## Background
We build small bench robots, lease them to laboratories and pay for every repair ourselves. Each wrist joint needs a strain wave gear reducer between its servo motor and the next link. It should arrive as one housed unit with a solid output shaft, open towards the motor.

## Goals
- Ratio 30.
- Output torque 0.9 N m rated, 1.8 N m in starts and stops, 3.3 N m for a moment.
- Input 3,500 rpm on average, up to 8,500 rpm.
- Backlash at the output no more than 20 arcsec.
- 10,000 hours at rated torque and average speed.
- A motor can be exchanged on site with hand tools, without opening the output side.
- 1,500 units a year, at a factory cost below 250 euros each.

## Constraints
- No more than 36 mm square, 60 mm long overall and 130 g.
- The output carries, each alone, 630 N along the shaft and 200 N across it, 8 mm from its shoulder.
- Motor side: a 3 mm shaft, true within 0.02 mm to the adapter's 24 mm pilot bore. The adapter is open behind that bore and brings four M3 screws on a 37.5 mm circle. The motor's bearings may carry small parts on the shaft.
- Output side: the link takes a 9 h6 shaft, 20 mm long, with a flat that leaves 8 mm across over 18 mm. The joint's frame has a 29 H7 bore round the unit's output end.
- Indoors, 0 to 40 °C, in any position, touched by bare hands. No grease may reach the link or the outside.

The designer's answer:

## What the ratings ask of the gear

At 3.3 N m and a 10 mm tooth radius, the teeth carry 3,300 / 10 = 330 N, or 165 N at each of two opposite meshes. The four flange screws take 3,300 / (4 × 18.75) = 44 N each.

The motor needs 0.9 / 30 = 0.03 N m before losses. I estimate 0.045 N m with them, still to be tested, and 0.165 N m for the momentary peak.

Life is the hard case. The rim bends twice per input turn: 2 × 3,500 × 60 × 10,000 = 4.2 billion reversals. Every part that flexes must stay below its endurance limit.

The shaft takes 20 of the 60 mm, which leaves 40 mm for everything else.

## Four choices that fix the layout

| Question | Taken | Alternative | Why it loses |
|---|---|---|---|
| Where do the ring's teeth sit? | Cut into a one-piece steel housing | Steel ring in an aluminium body | An H7/h6 fit near 26 mm has up to 0.034 mm of clearance, so the ring can sit 0.017 mm off. That is a third of the 0.05 mm root clearance. The mass limit has room for steel. |
| What carries the output? | One four-point ball bearing | Two radial ball rows, 4 mm apart | Tilt of 3.5 N m puts 3,500 / 4 = 875 N on each row, and about 5 × 875 / 18 = 243 N on its worst ball. Four-point contact has 66 N. |
| How long is the cup? | 18.1 mm | Half as long | The wall would lean twice as far for the same wave, and bend the diaphragm harder. The length limit doesn't force this. |
| How does the motor drive the cam? | Hub and cam in one piece | Cross slider between them | Play of 0.03 mm at 3.5 mm radius gives 0.03 / 3.5 / 30 rad = 59 arcsec at the output. |

The one-piece cam can't forgive a crooked motor shaft, and the adapter holds it within 0.02 mm of its own bore only. The spigot's play adds up to 0.015 mm if that bore is H7, so its tolerance must be asked of the buyer.

## Teeth that mesh only where the cup is sprung

The cup has 60 teeth and the ring 62, so each input turn sets the cup back by a thirtieth of a turn. A 0.3 module hob of 14.5° pressure angle, with a large profile shift, cuts stub teeth 0.37 mm high on a 20 mm tip circle.

The cam moves the rim out by 0.25 mm on its long axis and in by as much on the short one. The tips then reach 10.25 mm radius. The ring's tips stand at 10.02 mm, so the mesh is 0.23 mm deep, and the short axis clears by 0.27 mm. The round cup slides through the 20.04 mm ring during assembly.

Cams of one girth are graded by their long axis. Each cup and ring get the one that just takes out the play.

## A cup wall of 0.12 mm

A thin wall bends easily but must carry the torque. Its weakest section is the diaphragm where the boss fillet ends, at 5.6 mm radius: 3,300 / (2π × 5.6² × 0.12) = 140 MPa in shear. Even if one tooth took a whole mesh's load, its root would see 165 / (0.53 × 4.5) = 69 MPa in shear and, 0.25 mm below the middle of the mesh, 165 × 0.25 × 6 / (4.5 × 0.53²) = 196 MPa in bending.

Bending decides the life. I estimate 290 MPa at the tooth roots and 110 MPa in the diaphragm, against an endurance near 360 MPa for steel at 42 HRC with a good surface. At rated torque the tooth load adds up to 196 × 0.9 / 3.3 = 53 MPa at the roots. How the teeth share it has to be worked out, and the margin tested.

Four M2 screws clamp the boss to the hub. At about 1,600 N each, friction holds 4 × 1,600 × 0.15 × 2.9 mm = 2.8 N m, which covers starts and stops. Two spring pins take the rest of the momentary peak.

## An output bearing built into hub and housing

Eighteen 2.5 mm balls run on a 20.5 mm circle at a 35° contact angle. The axial load gives 630 / 18 / sin 35° = 61 N per ball. The tilt gives 4 × 3,500 / (18 × 20.5) / sin 35° = 66 N on the worst one, and the 200 N across adds to that.

The inner raceway is ground into the hub, which saves a ring and a fit. The outer race is split, so that the hub can go in with its balls already caged. A threaded retainer clamps both halves: 8 N m on M26 gives about 8 / (0.2 × 0.026) = 1,540 N, above the 630 N pull.

The shaft is a separate piece on the hub. Even at 1,000 N per M3 screw, friction holds 4 × 1,000 × 0.15 × 7.75 mm = 4.65 N m. Two dowels back it up.

## A wave generator that leaves with the motor

The cam's hub stands 3 mm out of the spigot, where a key reaches two M2 set screws. At 0.15 N m each presses with about 375 N, so the points alone hold 2 × 375 × 0.15 × 1.5 mm = 0.17 N m. The far side of the bore takes 375 N too and adds 0.08 N m. That makes 0.25 N m against an estimated peak of 0.165 N m; slip must be tested.

The flexible bearing's outer ring is 0.4 mm thick. The wave bends it by 206,000 × 0.2 × (9.55 / 9.05² - 1 / 9.3) = 374 MPa. Its maker has yet to show that the hardened ring endures this.

## Pieces cut from bar

At 1,500 a year, forging dies would burden the cost aim, so the turned pieces start as bar or tube.

| Piece | Material | Process | What it asks of the shape |
|---|---|---|---|
| Circular spline (housing) | 42CrMo4, pre-hardened | Turned, milled, broached, ground, blackened | Bores beside the teeth wide enough for the broach |
| Outer race, 2 | 100Cr6 | Turned from tube, hardened, ground | Open groove in each half |
| Retainer | C45 | Turned, notched, blackened | Notches reachable before the seal goes in |
| Output hub | 100Cr6 | Turned, drilled, rim hardened, ground | Socket and raceway ground together |
| Output cage | PA6 | Injection moulded | Parted through the middle of the balls |
| Output shaft | Stainless 303 | Turned, milled, drilled, ground | Shaft and disc in one piece |
| Flexspline (cup) | 42CrMo4, 42 HRC | Bored, ground, hobbed, polished | Wall thinned on a plug |
| Clamp and keeper washers | Spring steel | Laser-cut, tumbled | Flat |
| Cam | 42CrMo4, pre-hardened | Turned, reamed, oval milled | Oval milled about the finished bore |

The shaft is stainless because hands touch it and a thin coating would rub off in its fit.

Bought: the flexible bearing, 14 × 19 × 3 mm and made to order; the output balls; a 20 × 24 × 2.5 mm lip seal; a 25 × 1 mm O-ring; screws, pins, dowels and a circlip. The unit holds no cables or hoses.

## Assembly, and a motor change on site

1. Drive the spring pins into the hub, lay the cage on its step and snap in the balls.
2. Press in the lower race half, lower the hub, press in the upper half, then fit retainer and seal.
3. Fit the shaft, its dowels and screws, with the hub backed through the open mouth so that the balls take no blow.
4. Pass the cup in from the motor side, press its boss home and screw it down under the clamp washer.
5. Turn the finished wave generator slowly into the cup, then place the O-ring.

For a motor change, four M3 screws free the adapter, and the wave generator comes out on the old motor's shaft. Two set screws lock it on the new one.

## Check against the brief

- **Ratio 30:** met, 60 / 2.
- **Torque:** to be tested. The sections and joints worked out above carry 3.3 N m; tooth jumping can't be ruled out on paper.
- **Speed:** to be tested at 8,500 rpm.
- **Backlash, 20 arcsec:** to be tested. It rests on graded cams.
- **10,000 hours:** to be tested. I estimate 13,000 hours for the flexible bearing with its tolerances at their worst.
- **Motor change:** met, from the motor side with hand tools.
- **Size:** met, 32 mm square (limit 36) and 51.5 mm long (limit 60).
- **130 g:** about 120 g from the drawn volumes; to be weighed.
- **Shaft loads:** to be tested. 200 N at 8 mm gives 3.4 N m of tilt, within the 3.5 N m used here.
- **Interfaces:** sizes met: 24 h5 spigot, M3 on 37.5 mm, 3 H7 bore, 29 h7 band, 9 h6 shaft with 8 mm across its 18 mm flat. The spigot's play stays open.
- **Grease:** to be tested in any position. Lip seal, O-ring, threadlocker on the retainer and blind hub holes close every way out but the motor's front.
- **0 to 40 °C, bare hands:** not shown. Losses of 0.015 N m at 3,500 rpm make 5.5 W; the housing's temperature has to be worked out.
- **250 euros:** not costed. Bar stock, pre-hardened steel and the hub's own raceway serve it, but all pieces need quotes before release.

Trade-offs I accept:
- Cams and output balls are matched by measurement, so spares aren't freely interchangeable.
- The mechanic must set the cam's height within 0.2 mm.
- The motor side is open, so the motor's front faces the grease. Whether it keeps grease out is a question for the buyer, still open.
- The flexible bearing and the lip seal are special orders.
- The hub is only about 0.45 mm thick beside its M3 threads. If hardening trials crack it, the threads must be shallower.

design.py (build123d, millimetres) builds the pieces and their assembly, and ends with product, the parts list, where each made piece names the folder of its shop programs. Its other words: bodies: what moves as one, the first standing still; joins: how the copies of a body hold; joints: a tree, each at 0 in the pose drawn; flexible: thin and springy; couples: gears, screws, belts and cables; order: each copy with the way it comes from, and how far; show: about six seconds of the product at work; bends: pressed aside as the other moves; part_of: the larger machine; yearly: how many are made in a year; spec: the ratings, loads, sizes and flows of such a product; tools: tool points with their payload.

FILE: design.py
"""Size 8 strain wave gear unit, ratio 30, with a screwed-on output shaft and an open motor side.

The user's motor turns the oval cam by two set screws in its hub. The cam, in its flexible bearing, springs the toothed
rim of the flexspline into the circular spline at two opposite places. With 60 teeth in 62, each input turn sets the cup
back by a thirtieth of a turn; its boss drives the output hub and the shaft.
Rated 0.9 N m, 1.8 N m in starts and stops, 3.3 N m for a moment; input to 8500 rpm, output to 283 rpm.
"""

import math

from build123d import *


# ---- General
edge = 0.2  # chamfer on plain edges
lead_in = 0.3  # chamfer on pilots, seats and thread starts
slip = 0.02  # a pilot that plays no part in centring the gear is this much under its H7 bore
press = 0.01  # what centres the gear is this much over its bore, both to IT5
M2, M3 = 2, 3
M2_pitch, M3_pitch = 0.4, 0.5
M2_clear, M3_clear = 2.2, 3.2
fine_d, fine_pitch = 26, 0.5  # the retainer's thread, M26 x 0.5 with threadlocker

# ---- Gearing: the rim stands out by the wave on the cam's long axis, and in by as much on the short one.
# The cup is a spring: it is drawn round, as it is made, and the oval bearing stands into its rim as far as it springs it
# Cams of one girth are graded by their long axis, and each cup and ring get the one that just takes the play out of their teeth.
ratio = 30
module = 0.3  # of the hob; the shift puts the teeth on a 20 mm circle
cup_teeth = 2 * ratio
ring_teeth = cup_teeth + 2
wave = 0.25  # less than a module, which spares cup and bearing and brings more teeth to bear
pressure_angle, shift, thinning = 14.5, 3.35, 0.08  # hobbed stub teeth; their wide gaps share out the rim's bending
cup_tip_d = 20
gap_w, gap_angle, root_r = 0.45, 34, 0.2  # the gap that the hob generates at this shift
cup_root_d = module * (cup_teeth + 2 * (shift - 1.25))
tip_relief, flank_relief = 0.035, 0.03  # the sprung cup is a cone, so its teeth are this much lower and thinner at the rim than over the balls
ring_tip_d, ring_flank_d, ring_root_d = 20.04, 20.2, 20.6  # the round cup slides through; sprung, it meshes 0.23 deep and clears by 0.27 on the short axis
ring_gap_tip, ring_gap_flank, ring_gap_root = 0.42, 0.304, 0.09  # the hobbed tooth's envelope; the tips are eased, to pass its root fillet

# ---- Circular spline: the whole housing, so that teeth, bearing seat and spigot share one axis; its heights count from the spigot's face
spigot_d, spigot_h = 24, 2  # h5 pilot for the motor adapter
flange_w, flange_t, flange_corner_d = 32, 5.5, 43.5
mount_circle, mount_count = 37.5, 4  # M3 through
collar_d, collar_h, collar_blend = 31, 4.1, 0.25
barrel_d, barrel_h = 30, 12.4
band_d, band_h = 29, 2.2  # h7 locating diameter
step_chamfer = 0.5
mouth_d, room_d = 21.4, 26  # below and above the teeth
ring_z, ring_w = 0.8, 5
ledge_d, ledge_z, ledge_t = 23, 16, 1.5
seat_h = 4.4
bore_relief_d, relief_w = 26.3, 1.1
oring_d, oring_cord = 25, 1
gland_d, gland_w, gland_depth = 25.2, 1.4, 0.8  # depth +0/-0.04: the adapter squeezes the O-ring by 13 to 30%
base_z = 3  # the cam's hub stands this far out of the spigot, for fingers and key; the user sets it so within 0.2
flange_top = spigot_h + flange_t
collar_top = flange_top + collar_h
barrel_top = collar_top + barrel_h
band_top = barrel_top + band_h
seat_z = ledge_z + ledge_t
seat_top = seat_z + seat_h

# ---- Output bearing: four-point contact, for 200 N across, 630 N along and 3.5 N m of tilt.
# Hub and race halves are gauged first, and the ball grade that gives the preload is picked from their sizes.
ball_circle, ball_d, ball_count = 20.5, 2.5, 18
groove_r, contact_angle = 1.32, 35  # pointed arch
race_d, race_bore, race_w = 25, 21.7, 1.8
cage_t, cage_back, cage_prong, pocket_d = 0.8, 2.0, 0.6, 2.6
claw_d, claw_top, claw_foot = 21.8, 0.4, 1.0  # the prongs reach round the balls, which snap in through mouths of 2.3
ball_z = base_z + seat_z + race_w

# ---- Retainer: the dark ring under the disc
retainer_h = 5.5
retainer_bore, retainer_nose_h, retainer_thread_top, cage_room = 20.6, 1.5, 5.0, 0.4
seal_d, seal_w, seal_seat_depth = 24, 2.5, 3.4  # thin-section shaft seal 20 x 24 x 2.5, ordered to size
key_w, key_depth, key_circle, key_count = 1.6, 1.2, 21.8, 4  # notches for a tube key, 8 N m
retainer_z = ball_z + race_w

# ---- Output hub
hub_d, hub_h = 20, 8.7
hub_land_d, hub_land_h, hub_ball_z = 19.3, 4.0, 2.0
centring_d, centring_depth, centring_r = 9, 1.8, 0.5  # H7
socket_depth, socket_r = 1.8, 0.5  # takes the cup's boss, and is ground together with the raceway
disc_tap_depth, disc_drill_depth, dowel_depth = 4.5, 5.3, 4.6
boss_tap_depth, boss_drill_depth, pin_depth = 3.3, 4.0, 2.0  # from the socket's floor
hub_z = ball_z - hub_ball_z
face_z = hub_z + hub_h

# ---- Output shaft
shaft_d, shaft_l = 9, 20  # ISO 286 h6
flat_across, flat_l = 8, 18
disc_d, disc_t = 25, 1.7
pad_d, pad_h, shaft_spigot_h = 23.4, 0.8, 1.5  # the pad runs inside the retainer and shields the seal
disc_circle, disc_screw_count, disc_screw_start = 15.5, 4, 45
disc_screw_l, disc_head_d, disc_head_h = 6, 5.5, 1.65  # ISO 7046 M3 x 6 at 0.9 N m with threadlocker
sink_d, sink_depth, head_below = 5.9, 0.4, 0.2
dowel_d, dowel_l, dowel_mouth_d, dowel_below = 2, 6, 2.8, 0.3  # DIN 1473, gripping by three ridges 0.15 over size
centre_d, centre_mouth_d, centre_depth = 1, 2.1, 2.2  # centre hole DIN 332 A1
disc_top = pad_h + disc_t
output_angle = -25

# ---- Flexspline: long, with a small boss, so that the wave bends its diaphragm by 110 MPa and its tooth roots by 290
cup_bore, cup_wall, cup_l = 19, 0.12, 18.1
bell_d, bell_l = 19.1, 0.2  # lead-in at the rim
diaphragm_t, knuckle_r = 0.12, 0.5
band_l, band_run_out = 4.5, 0.7
boss_d, boss_t, boss_fillet, boss_bore = 10, 2.6, 0.6, 2
boss_circle, boss_screw_count, boss_screw_l = 5.8, 4, 6  # class 12.9 at 0.55 N m with threadlocker: their friction carries 2.8 N m
pin_circle, pin_d, pin_l, pin_start = 7, 1.5, 4, 45  # the two pins shear at 5.5 N m more
clamp_d, clamp_hole, clamp_t = 9.6, 2.3, 0.76  # wherever it floats, its edge lies on the boss and not on the diaphragm
boss_z = hub_z + socket_depth
cup_z = boss_z - cup_l
floor_z = boss_z - boss_t

# ---- Wave generator: cam and hub are one piece, as the play of a cross slider would exceed the unit's 20 arcsec.
# The motor's shaft must run true to the spigot within 0.02.
cam_d, flex_w, flex_inside_rim = 14, 3, 0.3  # flexible bearing 14 x 19 x 3, ordered to size for this wave
flex_ball_d, flex_ball_count, flex_ring_t = 2, 17, 0.4  # the wave bends its outer ring by 370 MPa
flex_play = 0.01  # its radial clearance, ordered within 0.005
nose_d, nose_l = 18.4, 0.7  # the outer ring's lead-in: 18.9 across the long axis, so it enters the round cup and springs it
cam_head_d, cam_head_h = 15, 3
motor_shaft_d, sleeve_d = 3, 7  # H7 bore
clip_t, clip_groove_d, clip_groove_w = 0.8, 6.7, 0.9  # DIN 471 for a 7 mm shaft
clip_play = 0.1  # end play of the keeper washer, which lies on the circlip
keeper_bore, keeper_t = 7.2, 0.3  # the washer that shuts the bearing in against the cam's head
set_screw_z, set_screw_l, set_screw_angles = base_z / 2, 2, (30, 150)  # cup points at 0.15 N m with threadlocker
cam_r = cam_d / 2  # the mean of the oval's axes, js5: a light press that leaves the balls their clearance
cam_wave = wave + flex_play / 2
flex_circle = (cam_d + cup_bore) / 2
ball_plane = flex_inside_rim + flex_w / 2  # above the cup's rim
oval_z = cup_z + flex_inside_rim
clip_z = oval_z - keeper_t - clip_play - clip_t
cam_h = oval_z + flex_w + cam_head_h

UP = (Align.CENTER, Align.CENTER, Align.MIN)
DOWN = (Align.CENTER, Align.CENTER, Align.MAX)


def polar(r, degrees):
    return r * math.cos(math.radians(degrees)), r * math.sin(math.radians(degrees))


def outline(*corners):
    """Points (radius, z) of a turned section, from corners (diameter, z) or (diameter, z, chamfer)."""
    points = [Vector(c[0] / 2, c[1]) for c in corners]
    out = []
    for k, (corner, p) in enumerate(zip(corners, points)):
        ends = (points[k - 1], points[(k + 1) % len(points)])
        out += [p + (q - p).normalized() * corner[2] for q in ends] if len(corner) > 2 else [p]
    return [(p.X, p.Y) for p in out]


def section(*corners):
    """The half section of a turned piece, ready to revolve about Z."""
    with BuildSketch(Plane.XZ) as sketch:
        with BuildLine():
            Polyline(*outline(*corners), close=True)
        make_face()
    return sketch.sketch


def circle_at(part, d, z):
    """The round edge of that diameter at that height."""
    return part.edges().filter_by(GeomType.CIRCLE).filter_by(lambda e: abs(e.radius - d / 2) < 1e-6 and abs(e.arc_center.Z - z) < 1e-6)


def drilled(d, depth, core=None):
    """A blind hole down from z = 0 with a 140 degree drill point; a thread is drawn at its major diameter."""
    core_d, core_depth = core or (d, depth)
    step = [(d, -depth), (core_d, -depth)] if core else []
    point = core_d / 2 * math.tan(math.radians(20))
    with BuildPart() as hole:
        revolve(section((0, 0), (d, 0), *step, (core_d, -core_depth), (0, -core_depth - point)), Axis.Z)
    return hole.part


def arch(side, land_d, steps=2, stock=0.0):
    """Points (radius, z above the ball's middle) on one flank of a raceway, from its apex to its land; side 1 is the outer race."""
    dr, dz = polar(groove_r - ball_d / 2, contact_angle)
    centre, r = ball_circle / 2 - side * dr, groove_r - stock
    start, end = math.asin(dz / r), math.acos(abs(land_d / 2 - centre) / r)
    turns = [start + (end - start) * k / steps for k in range(steps + 1)]
    return [(centre + side * r * math.cos(t), r * math.sin(t) - dz) for t in turns]


def ring_gear_points():
    """The corners of the circular spline's toothed bore, clocked so that the cup's teeth face gaps on the cam's long axis."""
    first = (output_angle * cup_teeth + 180) / ring_teeth
    flank = [(ring_tip_d, ring_gap_tip), (ring_flank_d, ring_gap_flank), (ring_root_d, ring_gap_root)]
    corners = [(d, -w) for d, w in flank] + flank[::-1]
    return [polar(d / 2, first + 360 * k / ring_teeth + math.degrees(w / d)) for k in range(ring_teeth) for d, w in corners]


def tooth_gap(z, width):
    """The gap between two teeth of the flexspline, on +X; width is between its flanks, drawn on to the root."""
    root, over = cup_root_d / 2, (cup_tip_d + module) / 2
    mouth = width / 2 + (over - root) * math.tan(math.radians(gap_angle))
    with BuildSketch(Plane.XY.offset(z)) as gap:
        Polygon((root, -width / 2), (over, -mouth), (over, mouth), (root, width / 2), align=None)
        fillet(gap.vertices().sort_by(Axis.X)[:2], root_r)
    return gap.sketch


def cage_pocket():
    """A dome over a ball, open downward."""
    with BuildPart() as pocket:
        Cylinder(pocket_d / 2, cage_prong, align=DOWN)
        Sphere(pocket_d / 2, arc_size1=0, align=UP)
    return pocket.part


def make_circular_spline():
    """z = 0 is the spigot's face."""
    ring_top, relief_top = ring_z + ring_w, seat_top + relief_w
    with BuildPart() as part:
        revolve(section(
            (mouth_d, 0, lead_in), (spigot_d, 0, step_chamfer), (spigot_d, spigot_h),
            (flange_corner_d, spigot_h), (flange_corner_d, flange_top),
            (collar_d, flange_top), (collar_d, collar_top - step_chamfer), (barrel_d, collar_top),
            (barrel_d, barrel_top - step_chamfer), (band_d, barrel_top), (band_d, band_top, lead_in),
            (fine_d, band_top, lead_in), (fine_d, relief_top), (bore_relief_d, relief_top), (bore_relief_d, seat_top),
            (race_d, seat_top, lead_in), (race_d, seat_z), (ledge_d, seat_z, edge), (ledge_d, ledge_z), (room_d, ledge_z),
            (room_d, flange_top), (ledge_d, flange_top), (ledge_d, ring_top), (ring_tip_d, ring_top, lead_in), (ring_tip_d, ring_z, lead_in), (mouth_d, ring_z)), Axis.Z)
        Box(flange_w, flange_w, band_top, align=UP, mode=Mode.INTERSECT)
        for z in (spigot_h, flange_top):
            chamfer(part.faces().filter_by(Axis.Z).filter_by_position(Axis.Z, z - edge, z + edge)[0].outer_wire().edges(), edge)
        fillet(circle_at(part, collar_d, flange_top), collar_blend)
        with Locations((0, 0, spigot_h)), PolarLocations(mount_circle / 2, mount_count, 45):
            Cylinder(M3 / 2, flange_t, align=UP, mode=Mode.SUBTRACT)
            Cone(M3 / 2 + edge, M3 / 2, edge, align=UP, mode=Mode.SUBTRACT)
            with Locations((0, 0, flange_t)):
                Cone(M3 / 2, M3 / 2 + edge, edge, align=DOWN, mode=Mode.SUBTRACT)
        with BuildSketch(Plane.XY.offset(spigot_h)):
            Circle(gland_d / 2 + gland_w)
            Circle(gland_d / 2, mode=Mode.SUBTRACT)
        extrude(amount=gland_depth, mode=Mode.SUBTRACT)
        with BuildSketch(Plane.XY.offset(ring_z)):
            Polygon(*ring_gear_points(), align=None)
        extrude(amount=ring_w, mode=Mode.SUBTRACT)
    return part.part


def make_outer_race():
    """One half of the outer race; z = 0 is the face on which the halves meet."""
    flank = arch(1, race_bore)
    with BuildPart() as part:
        revolve(section((race_bore, 0), (race_d + press, 0, lead_in), (race_d + press, race_w, lead_in), (race_bore, race_w, edge)), Axis.Z)
        with BuildSketch(Plane.XZ):
            with BuildLine():
                ThreePointArc(*flank)
                Polyline(flank[-1], (race_bore / 2, 0), flank[0])
            make_face()
        revolve(axis=Axis.Z, mode=Mode.SUBTRACT)
    return part.part


def make_retainer():
    floor = retainer_h - seal_seat_depth
    with BuildPart() as part:
        revolve(section(
            (retainer_bore, cage_room), (race_bore, cage_room), (race_bore, 0), (race_d - slip, 0, lead_in), (race_d - slip, retainer_nose_h),
            (fine_d, retainer_nose_h, lead_in), (fine_d, retainer_h, edge),
            (seal_d, retainer_h, lead_in), (seal_d, floor), (retainer_bore, floor, edge)), Axis.Z)
        with BuildSketch(Plane.XY.offset(floor)):
            with PolarLocations(key_circle / 2 - key_w / 2, key_count):
                SlotCenterToCenter(key_w, key_w)
        extrude(amount=-key_depth, mode=Mode.SUBTRACT)
    return part.part


def make_output_hub():
    upper = [(r, hub_ball_z + z) for r, z in arch(-1, hub_land_d)]
    lower = [(r, hub_ball_z - z) for r, z in arch(-1, hub_land_d)]
    with BuildPart() as part:
        revolve(section(
            (0, socket_depth), (boss_d, socket_depth), (boss_d, 0, lead_in),
            (hub_land_d, 0, lead_in), (hub_land_d, hub_land_h), (hub_d, hub_land_h + (hub_d - hub_land_d) / 2), (hub_d, hub_h, lead_in),
            (centring_d, hub_h, lead_in), (centring_d, hub_h - centring_depth), (0, hub_h - centring_depth)), Axis.Z)
        fillet(circle_at(part, centring_d, hub_h - centring_depth), centring_r)
        fillet(circle_at(part, boss_d, socket_depth), socket_r)
        with BuildSketch(Plane.XZ):
            with BuildLine():
                ThreePointArc(*upper)
                ThreePointArc(*lower)
                Line(lower[-1], upper[-1])
            make_face()
        revolve(axis=Axis.Z, mode=Mode.SUBTRACT)
        with Locations(Plane.XY.offset(hub_h)):
            with PolarLocations(disc_circle / 2, disc_screw_count, disc_screw_start):
                add(drilled(M3, disc_tap_depth, (M3 - M3_pitch, disc_drill_depth)), mode=Mode.SUBTRACT)
                Cone(M3 / 2, M3 / 2 + edge, edge, align=DOWN, mode=Mode.SUBTRACT)
            with PolarLocations(disc_circle / 2, 2):
                add(drilled(dowel_d, dowel_depth), mode=Mode.SUBTRACT)
                Cone(dowel_d / 2, dowel_d / 2 + lead_in, lead_in, align=DOWN, mode=Mode.SUBTRACT)
        with Locations(Pos(0, 0, socket_depth) * Rot(180, 0, 0)):
            with PolarLocations(boss_circle / 2, boss_screw_count):
                add(drilled(M2, boss_tap_depth, (M2 - M2_pitch, boss_drill_depth)), mode=Mode.SUBTRACT)
            with PolarLocations(pin_circle / 2, 2, -pin_start):
                add(drilled(pin_d, pin_depth), mode=Mode.SUBTRACT)
    return part.part


def make_output_cage():
    """A crown cage that holds the balls on the hub until the race closes; z = 0 is the middle of the balls."""
    bore, outside = ball_circle - cage_t, ball_circle + cage_t
    with BuildPart() as part:
        revolve(section((bore, -cage_prong), (claw_d, -cage_prong), (claw_d, claw_top), (outside, claw_foot), (outside, cage_back), (bore, cage_back)), Axis.Z)
        fillet(circle_at(part, outside, claw_foot), cage_t)
        with PolarLocations(ball_circle / 2, ball_count):
            add(cage_pocket(), mode=Mode.SUBTRACT)
    return part.part


def make_output_shaft():
    """z = 0 is the face that lies on the hub; the flat faces +Y."""
    tip = disc_top + shaft_l
    cone = (centre_mouth_d - centre_d) / 2 / math.tan(math.radians(30))
    sink_cone, dowel_cone = (sink_d - M3_clear) / 2, (dowel_mouth_d - dowel_d) / 2
    with BuildPart() as part:
        revolve(section(
            (0, -shaft_spigot_h), (centring_d - slip, -shaft_spigot_h, lead_in), (centring_d - slip, 0),
            (pad_d, 0, edge), (pad_d, pad_h), (disc_d, pad_h, edge), (disc_d, disc_top, edge),
            (shaft_d, disc_top, edge / 2), (shaft_d, tip, lead_in),
            (centre_mouth_d, tip), (centre_d, tip - cone), (centre_d, tip - centre_depth), (0, tip - centre_depth - centre_d * 0.3)), Axis.Z)
        with Locations((0, flat_across - shaft_d / 2, tip)):
            Box(shaft_d, shaft_d, flat_l, align=(Align.CENTER, Align.MIN, Align.MAX), mode=Mode.SUBTRACT)
        with Locations(Plane.XY.offset(disc_top)):
            with PolarLocations(disc_circle / 2, disc_screw_count, disc_screw_start):
                CounterBoreHole(M3_clear / 2, sink_d / 2, sink_depth, disc_top)
                with Locations((0, 0, -sink_depth)):
                    Cone(M3_clear / 2, sink_d / 2, sink_cone, align=DOWN, mode=Mode.SUBTRACT)
            with PolarLocations(disc_circle / 2, 2):
                Hole(dowel_d / 2, disc_top)
                Cone(dowel_d / 2, dowel_mouth_d / 2, dowel_cone, align=DOWN, mode=Mode.SUBTRACT)
    return part.part


def make_flexspline():
    """The cup in its free, round shape, as it is cut; the wave generator springs its rim oval. z = 0 is the rim."""
    floor, wall_d, pilot_d = cup_l - boss_t, cup_bore + 2 * cup_wall, boss_d + press
    back = floor + diaphragm_t
    blank = section(
        (cup_bore, bell_l), (bell_d, 0), (cup_tip_d - 2 * tip_relief, 0, edge), (cup_tip_d, ball_plane), (cup_tip_d, band_l), (wall_d, band_l + band_run_out),
        (wall_d, back), (pilot_d, back), (pilot_d, cup_l, socket_r), (boss_bore, cup_l), (boss_bore, floor), (cup_bore, floor))
    at_rim, over_balls = tooth_gap(0, gap_w + flank_relief), tooth_gap(ball_plane, gap_w)
    with BuildPart() as part:
        revolve(blank, Axis.Z)
        for d, z, r in ((cup_bore, floor, knuckle_r), (wall_d, back, knuckle_r + cup_wall), (pilot_d, back, boss_fillet)):
            fillet(circle_at(part, d, z), r)
        relieved = loft([at_rim, over_balls], ruled=True, mode=Mode.PRIVATE)
        straight = extrude(over_balls, band_l + band_run_out - ball_plane, (0, 0, 1), mode=Mode.PRIVATE)
        with PolarLocations(0, cup_teeth):
            add(relieved + straight, mode=Mode.SUBTRACT)
        with Locations(Plane.XY.offset(cup_l)):
            with PolarLocations(boss_circle / 2, boss_screw_count):
                Hole(M2_clear / 2, boss_t)
            with PolarLocations(pin_circle / 2, 2, pin_start):
                Hole(pin_d / 2, boss_t)
    return part.part


def make_clamp_washer():
    with BuildPart() as part:
        with BuildSketch():
            Circle(clamp_d / 2)
            with PolarLocations(boss_circle / 2, boss_screw_count):
                Circle(clamp_hole / 2, mode=Mode.SUBTRACT)
        extrude(amount=clamp_t)
    return part.part


def make_cam():
    """The oval's long axis is X; z = 0 is the hub's end, toward the motor."""
    head_z = oval_z + flex_w
    with BuildPart() as part:
        with BuildSketch(Plane.XY.offset(oval_z)):
            Ellipse(cam_r + cam_wave, cam_r - cam_wave)
        extrude(amount=flex_w)
        chamfer(part.edges().sort_by(Axis.Z)[0], lead_in)
        revolve(section(
            (0, 0), (sleeve_d, 0, lead_in), (sleeve_d, clip_z), (clip_groove_d, clip_z), (clip_groove_d, clip_z + clip_groove_w),
            (sleeve_d, clip_z + clip_groove_w), (sleeve_d, head_z), (cam_head_d, head_z), (cam_head_d, cam_h, edge), (0, cam_h)), Axis.Z)
        Hole(motor_shaft_d / 2, cam_h)
        chamfer(circle_at(part, motor_shaft_d, 0) + circle_at(part, motor_shaft_d, cam_h), lead_in)
        for angle in set_screw_angles:
            with Locations(Pos(0, 0, set_screw_z) * Rot(0, 0, angle) * Rot(0, 90, 0)):
                Cylinder(M2 / 2, sleeve_d, align=UP, mode=Mode.SUBTRACT)
    return part.part


def make_keeper_washer():
    with BuildPart() as part:
        with BuildSketch():
            Circle(cam_head_d / 2)
            Circle(keeper_bore / 2, mode=Mode.SUBTRACT)
        extrude(amount=keeper_t)
    return part.part


# ---- Bought parts
def make_output_ball():
    with BuildPart() as part:
        Sphere(ball_d / 2)
    return part.part


def make_flex_bearing_ball():
    with BuildPart() as part:
        Sphere(flex_ball_d / 2)
    return part.part


def flex_ring(profile, fit_d, oval):
    """A ring of the flexible bearing, sprung oval as it sits on the cam; z = 0 is the middle of the balls."""
    with BuildPart() as part:
        revolve(profile, Axis.Z)
        Torus(flex_circle / 2, flex_ball_d / 2, mode=Mode.SUBTRACT)
        scale(by=(1 + 2 * oval / fit_d, 1 - 2 * oval / fit_d, 1))
    return part.part


def make_flex_bearing_outer_ring():
    bore, half = cup_bore - 2 * flex_ring_t, flex_w / 2
    return flex_ring(section((bore, -half), (cup_bore, -half, edge / 2), (cup_bore, half - nose_l), (nose_d, half), (bore, half)), cup_bore, wave)


def make_flex_bearing_inner_ring():
    outside, half = cam_d + 2 * flex_ring_t, flex_w / 2
    return flex_ring(section((cam_d, -half, edge / 2), (outside, -half), (outside, half), (cam_d, half, edge / 2)), cam_d, cam_wave)


def flex_ball_places():
    r, turns = flex_circle / 2, [360 * k / flex_ball_count for k in range(flex_ball_count)]
    return [Pos(polar(r + wave, t)[0], polar(r - wave, t)[1]) * Rot(0, 0, t) for t in turns]


def make_flex_bearing_cage():
    thick, lip, back, pocket = 0.6, 0.5, 1.45, 2.05
    with BuildPart() as part:
        with BuildSketch(Plane.XY.offset(-lip)):
            for d, mode in ((flex_circle + thick, Mode.ADD), (flex_circle - thick, Mode.SUBTRACT)):
                Ellipse(d / 2 + wave, d / 2 - wave, mode=mode)
        extrude(amount=lip + back)
        with Locations(*flex_ball_places()):
            Cylinder(pocket / 2, flex_ball_d, rotation=(0, 90, 0), mode=Mode.SUBTRACT)
    return part.part


def make_shaft_seal():
    """The lip points down, toward the grease; lip and rim are each drawn 0.1 into what they press on."""
    with BuildPart() as part:
        revolve(section(
            (seal_d + 0.2, 0, edge), (seal_d + 0.2, seal_w, edge), (hub_d + 0.7, seal_w), (hub_d + 0.5, 1.4), (hub_d - 0.2, 0.6),
            (hub_d + 0.4, 0.2), (hub_d + 1.2, 0.4), (hub_d + 1.5, seal_w - 0.7), (seal_d - 1.2, seal_w - 0.7), (seal_d - 1.2, 0)), Axis.Z)
    return part.part


def make_o_ring():
    with BuildPart() as part:
        Torus((oring_d + oring_cord) / 2, oring_cord / 2)
    return part.part


def make_disc_screw():
    """z = 0 is the top of the head."""
    rim = disc_head_h - (disc_head_d - M3) / 2
    wing, wing_w, depth = 3.6, 0.8, 1.8  # cross recess H1
    with BuildPart() as part:
        revolve(section((0, 0), (disc_head_d, 0, 0.1), (disc_head_d, -rim), (M3, -disc_head_h), (M3, -disc_screw_l, lead_in), (0, -disc_screw_l)), Axis.Z)
        for plane in (Plane.XZ, Plane.YZ):
            with BuildSketch(plane):
                Polygon((-wing / 2, 0), (-wing_w / 2, -depth), (wing_w / 2, -depth), (wing / 2, 0), align=None)
            extrude(amount=wing_w / 2, both=True, mode=Mode.SUBTRACT)
        Cone(wing_w / 2, wing_w * 1.2, depth, align=DOWN, mode=Mode.SUBTRACT)
    return part.part


def make_boss_screw():
    head_d, head_h, key = 3.8, 2, 1.5  # ISO 4762
    with BuildPart() as part:
        revolve(section((0, head_h), (head_d, head_h, edge), (head_d, 0), (M2, 0), (M2, -boss_screw_l, edge), (0, -boss_screw_l)), Axis.Z)
        with BuildSketch(Plane.XY.offset(head_h)):
            RegularPolygon(key / 2, 6, major_radius=False)
        extrude(amount=-1.1, mode=Mode.SUBTRACT)
    return part.part


def make_set_screw():
    key, cup_d = 0.9, 1  # ISO 4029
    with BuildPart() as part:
        revolve(section((0, 0), (M2, 0, edge), (M2, -set_screw_l, (M2 - cup_d) / 2 - 0.05), (cup_d, -set_screw_l), (0, lead_in - set_screw_l)), Axis.Z)
        with BuildSketch():
            RegularPolygon(key / 2, 6, major_radius=False)
        extrude(amount=-0.8, mode=Mode.SUBTRACT)
    return part.part


def make_dowel():
    """As driven in, with its ridges pressed back into the three grooves."""
    with BuildPart() as part:
        revolve(section((0, 0), (dowel_d, 0, edge), (dowel_d, dowel_l, edge), (0, dowel_l)), Axis.Z)
        with BuildSketch():
            with PolarLocations(dowel_d / 2, 3):
                RegularPolygon(edge, 3, rotation=180)
        extrude(amount=dowel_l, mode=Mode.SUBTRACT)
    return part.part


def make_spring_pin():
    wall, slit = 0.3, 0.2  # ISO 8752
    with BuildPart() as part:
        revolve(section((pin_d - 2 * wall, 0), (pin_d, 0, edge), (pin_d, pin_l, edge), (pin_d - 2 * wall, pin_l)), Axis.Z)
        Box(pin_d, slit, pin_l, align=(Align.MIN, Align.CENTER, Align.MIN), mode=Mode.SUBTRACT)
    return part.part


def make_circlip():
    back, lug, eye, gap = 1.4, 3.1, 1.2, 0.6  # DIN 471
    r = clip_groove_d / 2
    eyes = [(x, -r - lug / 2 - 0.2) for x in (-1.4, 1.4)]
    with BuildPart() as part:
        with BuildSketch():
            with Locations((0, 0.3)):
                Circle(r + back - 0.3)
            with Locations((0, -r - lug / 2 + 0.5)):
                RectangleRounded(5, lug + 1, 1)
            Circle(r, mode=Mode.SUBTRACT)
            Rectangle(gap, 2 * r + lug, align=(Align.CENTER, Align.MAX), mode=Mode.SUBTRACT)
            with Locations(*eyes):
                Circle(eye / 2, mode=Mode.SUBTRACT)
        extrude(amount=clip_t)
    return part.part


def on_output(circle, count, start, z):
    """Places on a bolt circle of the output link."""
    return [Pos(*polar(circle / 2, output_angle + start + 360 * k / count), z) for k in range(count)]


def copies(name, count):
    return [f"{name}-{k + 1}" for k in range(count)]


if __name__ == "__main__":
    output, flipped = Rot(0, 0, output_angle), Rot(180, 0, 0)
    flex = Pos(0, 0, cup_z + ball_plane)
    race, ball, flex_ball = make_outer_race(), make_output_ball(), make_flex_bearing_ball()
    disc_screw, dowel, boss_screw, spring_pin, set_screw = make_disc_screw(), make_dowel(), make_boss_screw(), make_spring_pin(), make_set_screw()
    assembly = Compound(children=[
        Pos(0, 0, base_z) * make_circular_spline(),  # Circular spline-1
        Pos(0, 0, base_z + spigot_h + gland_depth - oring_cord / 2) * make_o_ring(),  # O-ring-1
        Pos(0, 0, ball_z) * flipped * race,  # Outer race-1
        Pos(0, 0, ball_z) * race,  # Outer race-2
        Pos(0, 0, retainer_z) * make_retainer(),  # Retainer-1
        Pos(0, 0, retainer_z + retainer_h - seal_seat_depth) * make_shaft_seal(),  # Shaft seal-1
        Pos(0, 0, hub_z) * output * make_output_hub(),  # Output hub-1
        Pos(0, 0, ball_z) * make_output_cage(),  # Output cage-1
        *[Pos(*polar(ball_circle / 2, 360 * k / ball_count), ball_z) * ball for k in range(ball_count)],  # Output ball
        Pos(0, 0, face_z) * output * make_output_shaft(),  # Output shaft-1
        *[place * disc_screw for place in on_output(disc_circle, disc_screw_count, disc_screw_start, face_z + disc_top - head_below)],  # Disc screw
        *[place * dowel for place in on_output(disc_circle, 2, 0, face_z + disc_top - dowel_below - dowel_l)],  # Dowel
        Pos(0, 0, cup_z) * output * make_flexspline(),  # Flexspline-1
        *[place * spring_pin for place in on_output(pin_circle, 2, pin_start, boss_z + pin_depth - pin_l)],  # Spring pin
        Pos(0, 0, floor_z - clamp_t) * output * make_clamp_washer(),  # Clamp washer-1
        *[place * flipped * boss_screw for place in on_output(boss_circle, boss_screw_count, 0, floor_z - clamp_t)],  # Boss screw
        flex * make_flex_bearing_outer_ring(),  # Flex bearing outer ring-1
        flex * make_flex_bearing_inner_ring(),  # Flex bearing inner ring-1
        flex * make_flex_bearing_cage(),  # Flex bearing cage-1
        *[flex * place * flex_ball for place in flex_ball_places()],  # Flex bearing ball
        Location() * make_cam(),  # Cam-1
        Pos(0, 0, clip_z + clip_t) * make_keeper_washer(),  # Keeper washer-1
        Pos(0, 0, clip_z) * make_circlip(),  # Circlip-1
        *[Pos(*polar(sleeve_d / 2, a), set_screw_z) * Rot(0, 0, a) * Rot(0, 90, 0) * set_screw for a in set_screw_angles],  # Set screw
    ])


def fine_thread(male, z0, z1):
    return {"male": male, "d": fine_d, "pitch": fine_pitch, "from": [0, 0, z0], "to": [0, 0, z1]}


FLEX_BEARING = "flexible ball bearing 14x19x3"
flex_inside = ["Flex bearing inner ring-1", "Flex bearing cage-1", *copies("Flex bearing ball", flex_ball_count)]
ABOVE, BELOW = [0, 0, 1], [0, 0, -1]
load_z = ball_z + 17.5  # 200 N here is the bearing's rated tilting moment of 3.5 N m

product = {
    "name": "Strain wave gear unit, size 8, ratio 30",
    "yearly": 1500,
    "part_of": "robot joint with its servo motor",
    "pieces": {
        "Circular spline": {"folder": "circular_spline", "material": "alloy steel 42CrMo4", "finish": "blackened steel",
                            "threads": [fine_thread(False, seat_top + relief_w, band_top)]},
        "Outer race": {"folder": "outer_race", "material": "bearing steel 100Cr6", "finish": "steel"},
        "Retainer": {"folder": "retainer", "material": "steel C45", "finish": "blackened steel", "threads": [fine_thread(True, retainer_nose_h + lead_in, retainer_thread_top)]},
        "Output hub": {"folder": "output_hub", "material": "bearing steel 100Cr6", "finish": "steel"},
        "Output cage": {"folder": "output_cage", "material": "PA6", "finish": "#e6dcc0 plastic", "flexible": True},
        "Output shaft": {"folder": "output_shaft", "material": "stainless steel 303", "finish": "polished stainless steel"},
        "Flexspline": {"folder": "flexspline", "material": "alloy steel 42CrMo4", "finish": "polished steel", "flexible": True},
        "Clamp washer": {"folder": "clamp_washer", "material": "spring steel", "finish": "steel"},
        "Cam": {"folder": "cam", "material": "alloy steel 42CrMo4", "finish": "steel"},
        "Keeper washer": {"folder": "keeper_washer", "material": "spring steel", "finish": "steel"},
        "Flex bearing outer ring": {"bought": FLEX_BEARING, "material": "bearing steel 100Cr6", "finish": "steel", "grams": 0.45, "flexible": True},
        "Flex bearing inner ring": {"bought": FLEX_BEARING, "material": "bearing steel 100Cr6", "finish": "steel", "grams": 0.39},
        "Flex bearing ball": {"bought": FLEX_BEARING, "material": "bearing steel 100Cr6", "finish": "chrome", "grams": 0.033},
        "Flex bearing cage": {"bought": FLEX_BEARING, "material": "PA6", "finish": "#e6dcc0 plastic", "grams": 0.04},
        "Output ball": {"bought": "BALL 2.5"},
        "Shaft seal": {"bought": "rotary shaft seal 20x24x2.5 NBR", "material": "rubber NBR", "finish": "black rubber", "grams": 0.6},
        "O-ring": {"bought": f"ORING {oring_d}x{oring_cord}", "material": "rubber NBR", "finish": "black rubber"},
        "Disc screw": {"bought": "ISO 7046 countersunk cross-recess screw M3x6 A2", "material": "stainless steel 304", "finish": "stainless steel", "grams": 0.4,
                       "threads": [{"male": True, "d": M3, "pitch": M3_pitch, "from": [0, 0, -disc_head_h], "to": [0, 0, -disc_screw_l]}]},
        "Dowel": {"bought": "DIN 1473 grooved pin 2x6 A1", "material": "stainless steel 303", "finish": "stainless steel", "grams": 0.14},
        "Boss screw": {"bought": f"ISO4762 M2x{boss_screw_l}", "finish": "blackened steel"},
        "Spring pin": {"bought": "ISO 8752 spring pin 1.5x4", "material": "spring steel", "finish": "blackened steel", "grams": 0.03},
        "Circlip": {"bought": "DIN 471 circlip 7x0.8", "material": "spring steel", "finish": "blackened steel", "grams": 0.2, "flexible": True},
        "Set screw": {"bought": "ISO 4029 cup-point set screw M2x2", "material": "alloy steel 42CrMo4", "finish": "blackened steel", "grams": 0.03,
                      "threads": [{"male": True, "d": M2, "pitch": M2_pitch, "from": [0, 0, 0], "to": [0, 0, -set_screw_l]}]},
    },
    "bodies": {
        "housing": ["Circular spline-1", "O-ring-1", "Outer race-1", "Outer race-2", "Retainer-1", "Shaft seal-1"],
        "output": ["Output hub-1", "Output cage-1", *copies("Output ball", ball_count), "Output shaft-1", *copies("Disc screw", disc_screw_count), *copies("Dowel", 2),
                   "Flexspline-1", *copies("Spring pin", 2), "Clamp washer-1", *copies("Boss screw", boss_screw_count), "Flex bearing outer ring-1"],
        "wave generator": ["Cam-1", "Keeper washer-1", "Circlip-1", *copies("Set screw", 2), *flex_inside],
    },
    "joins": [
        *[[half, "Circular spline-1", "press"] for half in copies("Outer race", 2)],
        *[[ball, "Output cage-1", "snap"] for ball in copies("Output ball", ball_count)],
        ["Flexspline-1", "Output hub-1", "press"],
        ["Shaft seal-1", "Retainer-1", "press"],
        ["O-ring-1", "Circular spline-1", "press"],  # stretched over the groove's inner wall
        *[[pin, piece, "press"] for pin in copies("Dowel", 2) for piece in ("Output hub-1", "Output shaft-1")],
        *[[pin, piece, "press"] for pin in copies("Spring pin", 2) for piece in ("Output hub-1", "Flexspline-1")],
        ["Flex bearing inner ring-1", "Cam-1", "press"],
    ],
    "joints": [
        {"name": "input", "type": "hinge", "on": "housing", "moves": "wave generator", "at": [0, 0, cup_z + ball_plane], "axis": ABOVE},
        {"name": "output", "type": "hinge", "on": "housing", "moves": "output", "at": [0, 0, ball_z], "axis": ABOVE},
    ],
    # The cam has no teeth: through the flexible bearing it rolls the flexspline's teeth round in the circular spline's
    "couples": [{"follows": "output", "drive": "input", "ratio": (cup_teeth - ring_teeth) / cup_teeth, "between": ["Flexspline-1", "Cam-1"]}],
    # The outer ring turns with the cup; the balls carry the oval round in the ring, and the ring in the cup.
    "bends": [["Flexspline-1", "Flex bearing outer ring-1"], *[["Flex bearing outer ring-1", name] for name in copies("Flex bearing ball", flex_ball_count)]],
    # The unit is purely mechanical: motor, brake, encoder, their cables and the stop circuit belong to the user's drive.
    "order": [
        # The hub lies on its output face: the cage rests on its step, and each ball snaps in and stays.
        {"group": "output bearing", "steps": [
            {"put": ["Output hub-1"]},
            {"put": copies("Spring pin", 2), "from": BELOW, "travel": 8},
            {"put": ["Output cage-1"], "from": BELOW, "travel": 10},
            *[{"put": [name], "from": [*polar(1, 360 * k / ball_count), 0], "travel": 5} for k, name in enumerate(copies("Output ball", ball_count))]]},
        {"group": "wave generator", "steps": [
            {"put": ["Cam-1"]},
            {"put": [*flex_inside, "Flex bearing outer ring-1"], "from": BELOW, "travel": 12},
            {"put": ["Keeper washer-1"], "from": BELOW, "travel": 8},
            {"put": ["Circlip-1"], "from": BELOW, "travel": 8},
            *[{"put": [name], "from": [*polar(1, a), 0], "travel": 10} for a, name in zip(set_screw_angles, copies("Set screw", 2))]]},
        {"put": ["Circular spline-1"]},
        {"put": ["Outer race-1"], "from": ABOVE, "travel": 12},
        {"put": ["@output bearing"], "from": ABOVE, "travel": 15},
        {"put": ["Outer race-2"], "from": ABOVE, "travel": 12},
        {"put": ["Retainer-1"], "from": ABOVE, "travel": 10},
        {"put": ["Shaft seal-1"], "from": ABOVE, "travel": 8},
        {"put": ["Output shaft-1"], "from": ABOVE, "travel": 10},
        {"put": copies("Dowel", 2), "from": ABOVE, "travel": 30},  # with the hub backed through the open mouth, so that the balls take no blow
        {"put": copies("Disc screw", disc_screw_count), "from": ABOVE, "travel": 30},
        {"put": ["Flexspline-1"], "from": BELOW, "travel": 22},  # round, it passes the ring's tips; the pins clock its boss before the socket grips
        {"put": ["Clamp washer-1"], "from": BELOW, "travel": 22},
        *[{"put": copies("Boss screw", boss_screw_count)[k::2], "from": BELOW, "travel": 25} for k in (0, 1)],
        {"put": ["@wave generator"], "from": BELOW, "travel": 12},  # turned slowly as it goes in, so that the teeth find their gaps
        {"put": ["O-ring-1"], "from": BELOW, "travel": 8},
    ],
    "show": [{"move": {"input": -180 * ratio}, "seconds": 3, "steady": True}, {"move": {"input": 0}, "seconds": 3, "steady": True}],
    "tools": [{"on": "Output shaft-1", "at": [0, 0, load_z], "payload_kg": 20}],
    "spec": {
        "grams": 110,
        "size": [flange_w, flange_w, face_z + disc_top + shaft_l],
        "mates": [["Circular spline-1", f"PCD {mount_circle}"], ["Circular spline-1", "M3"]],
        "loads": [
            {"joint": "output", "newton_metres": 3.3},
            {"on": "Output shaft-1", "newtons": 200, "way": [1, 0, 0], "at": [0, 0, load_z]},
            {"on": "Output shaft-1", "newtons": 630, "way": BELOW}],
    },
}
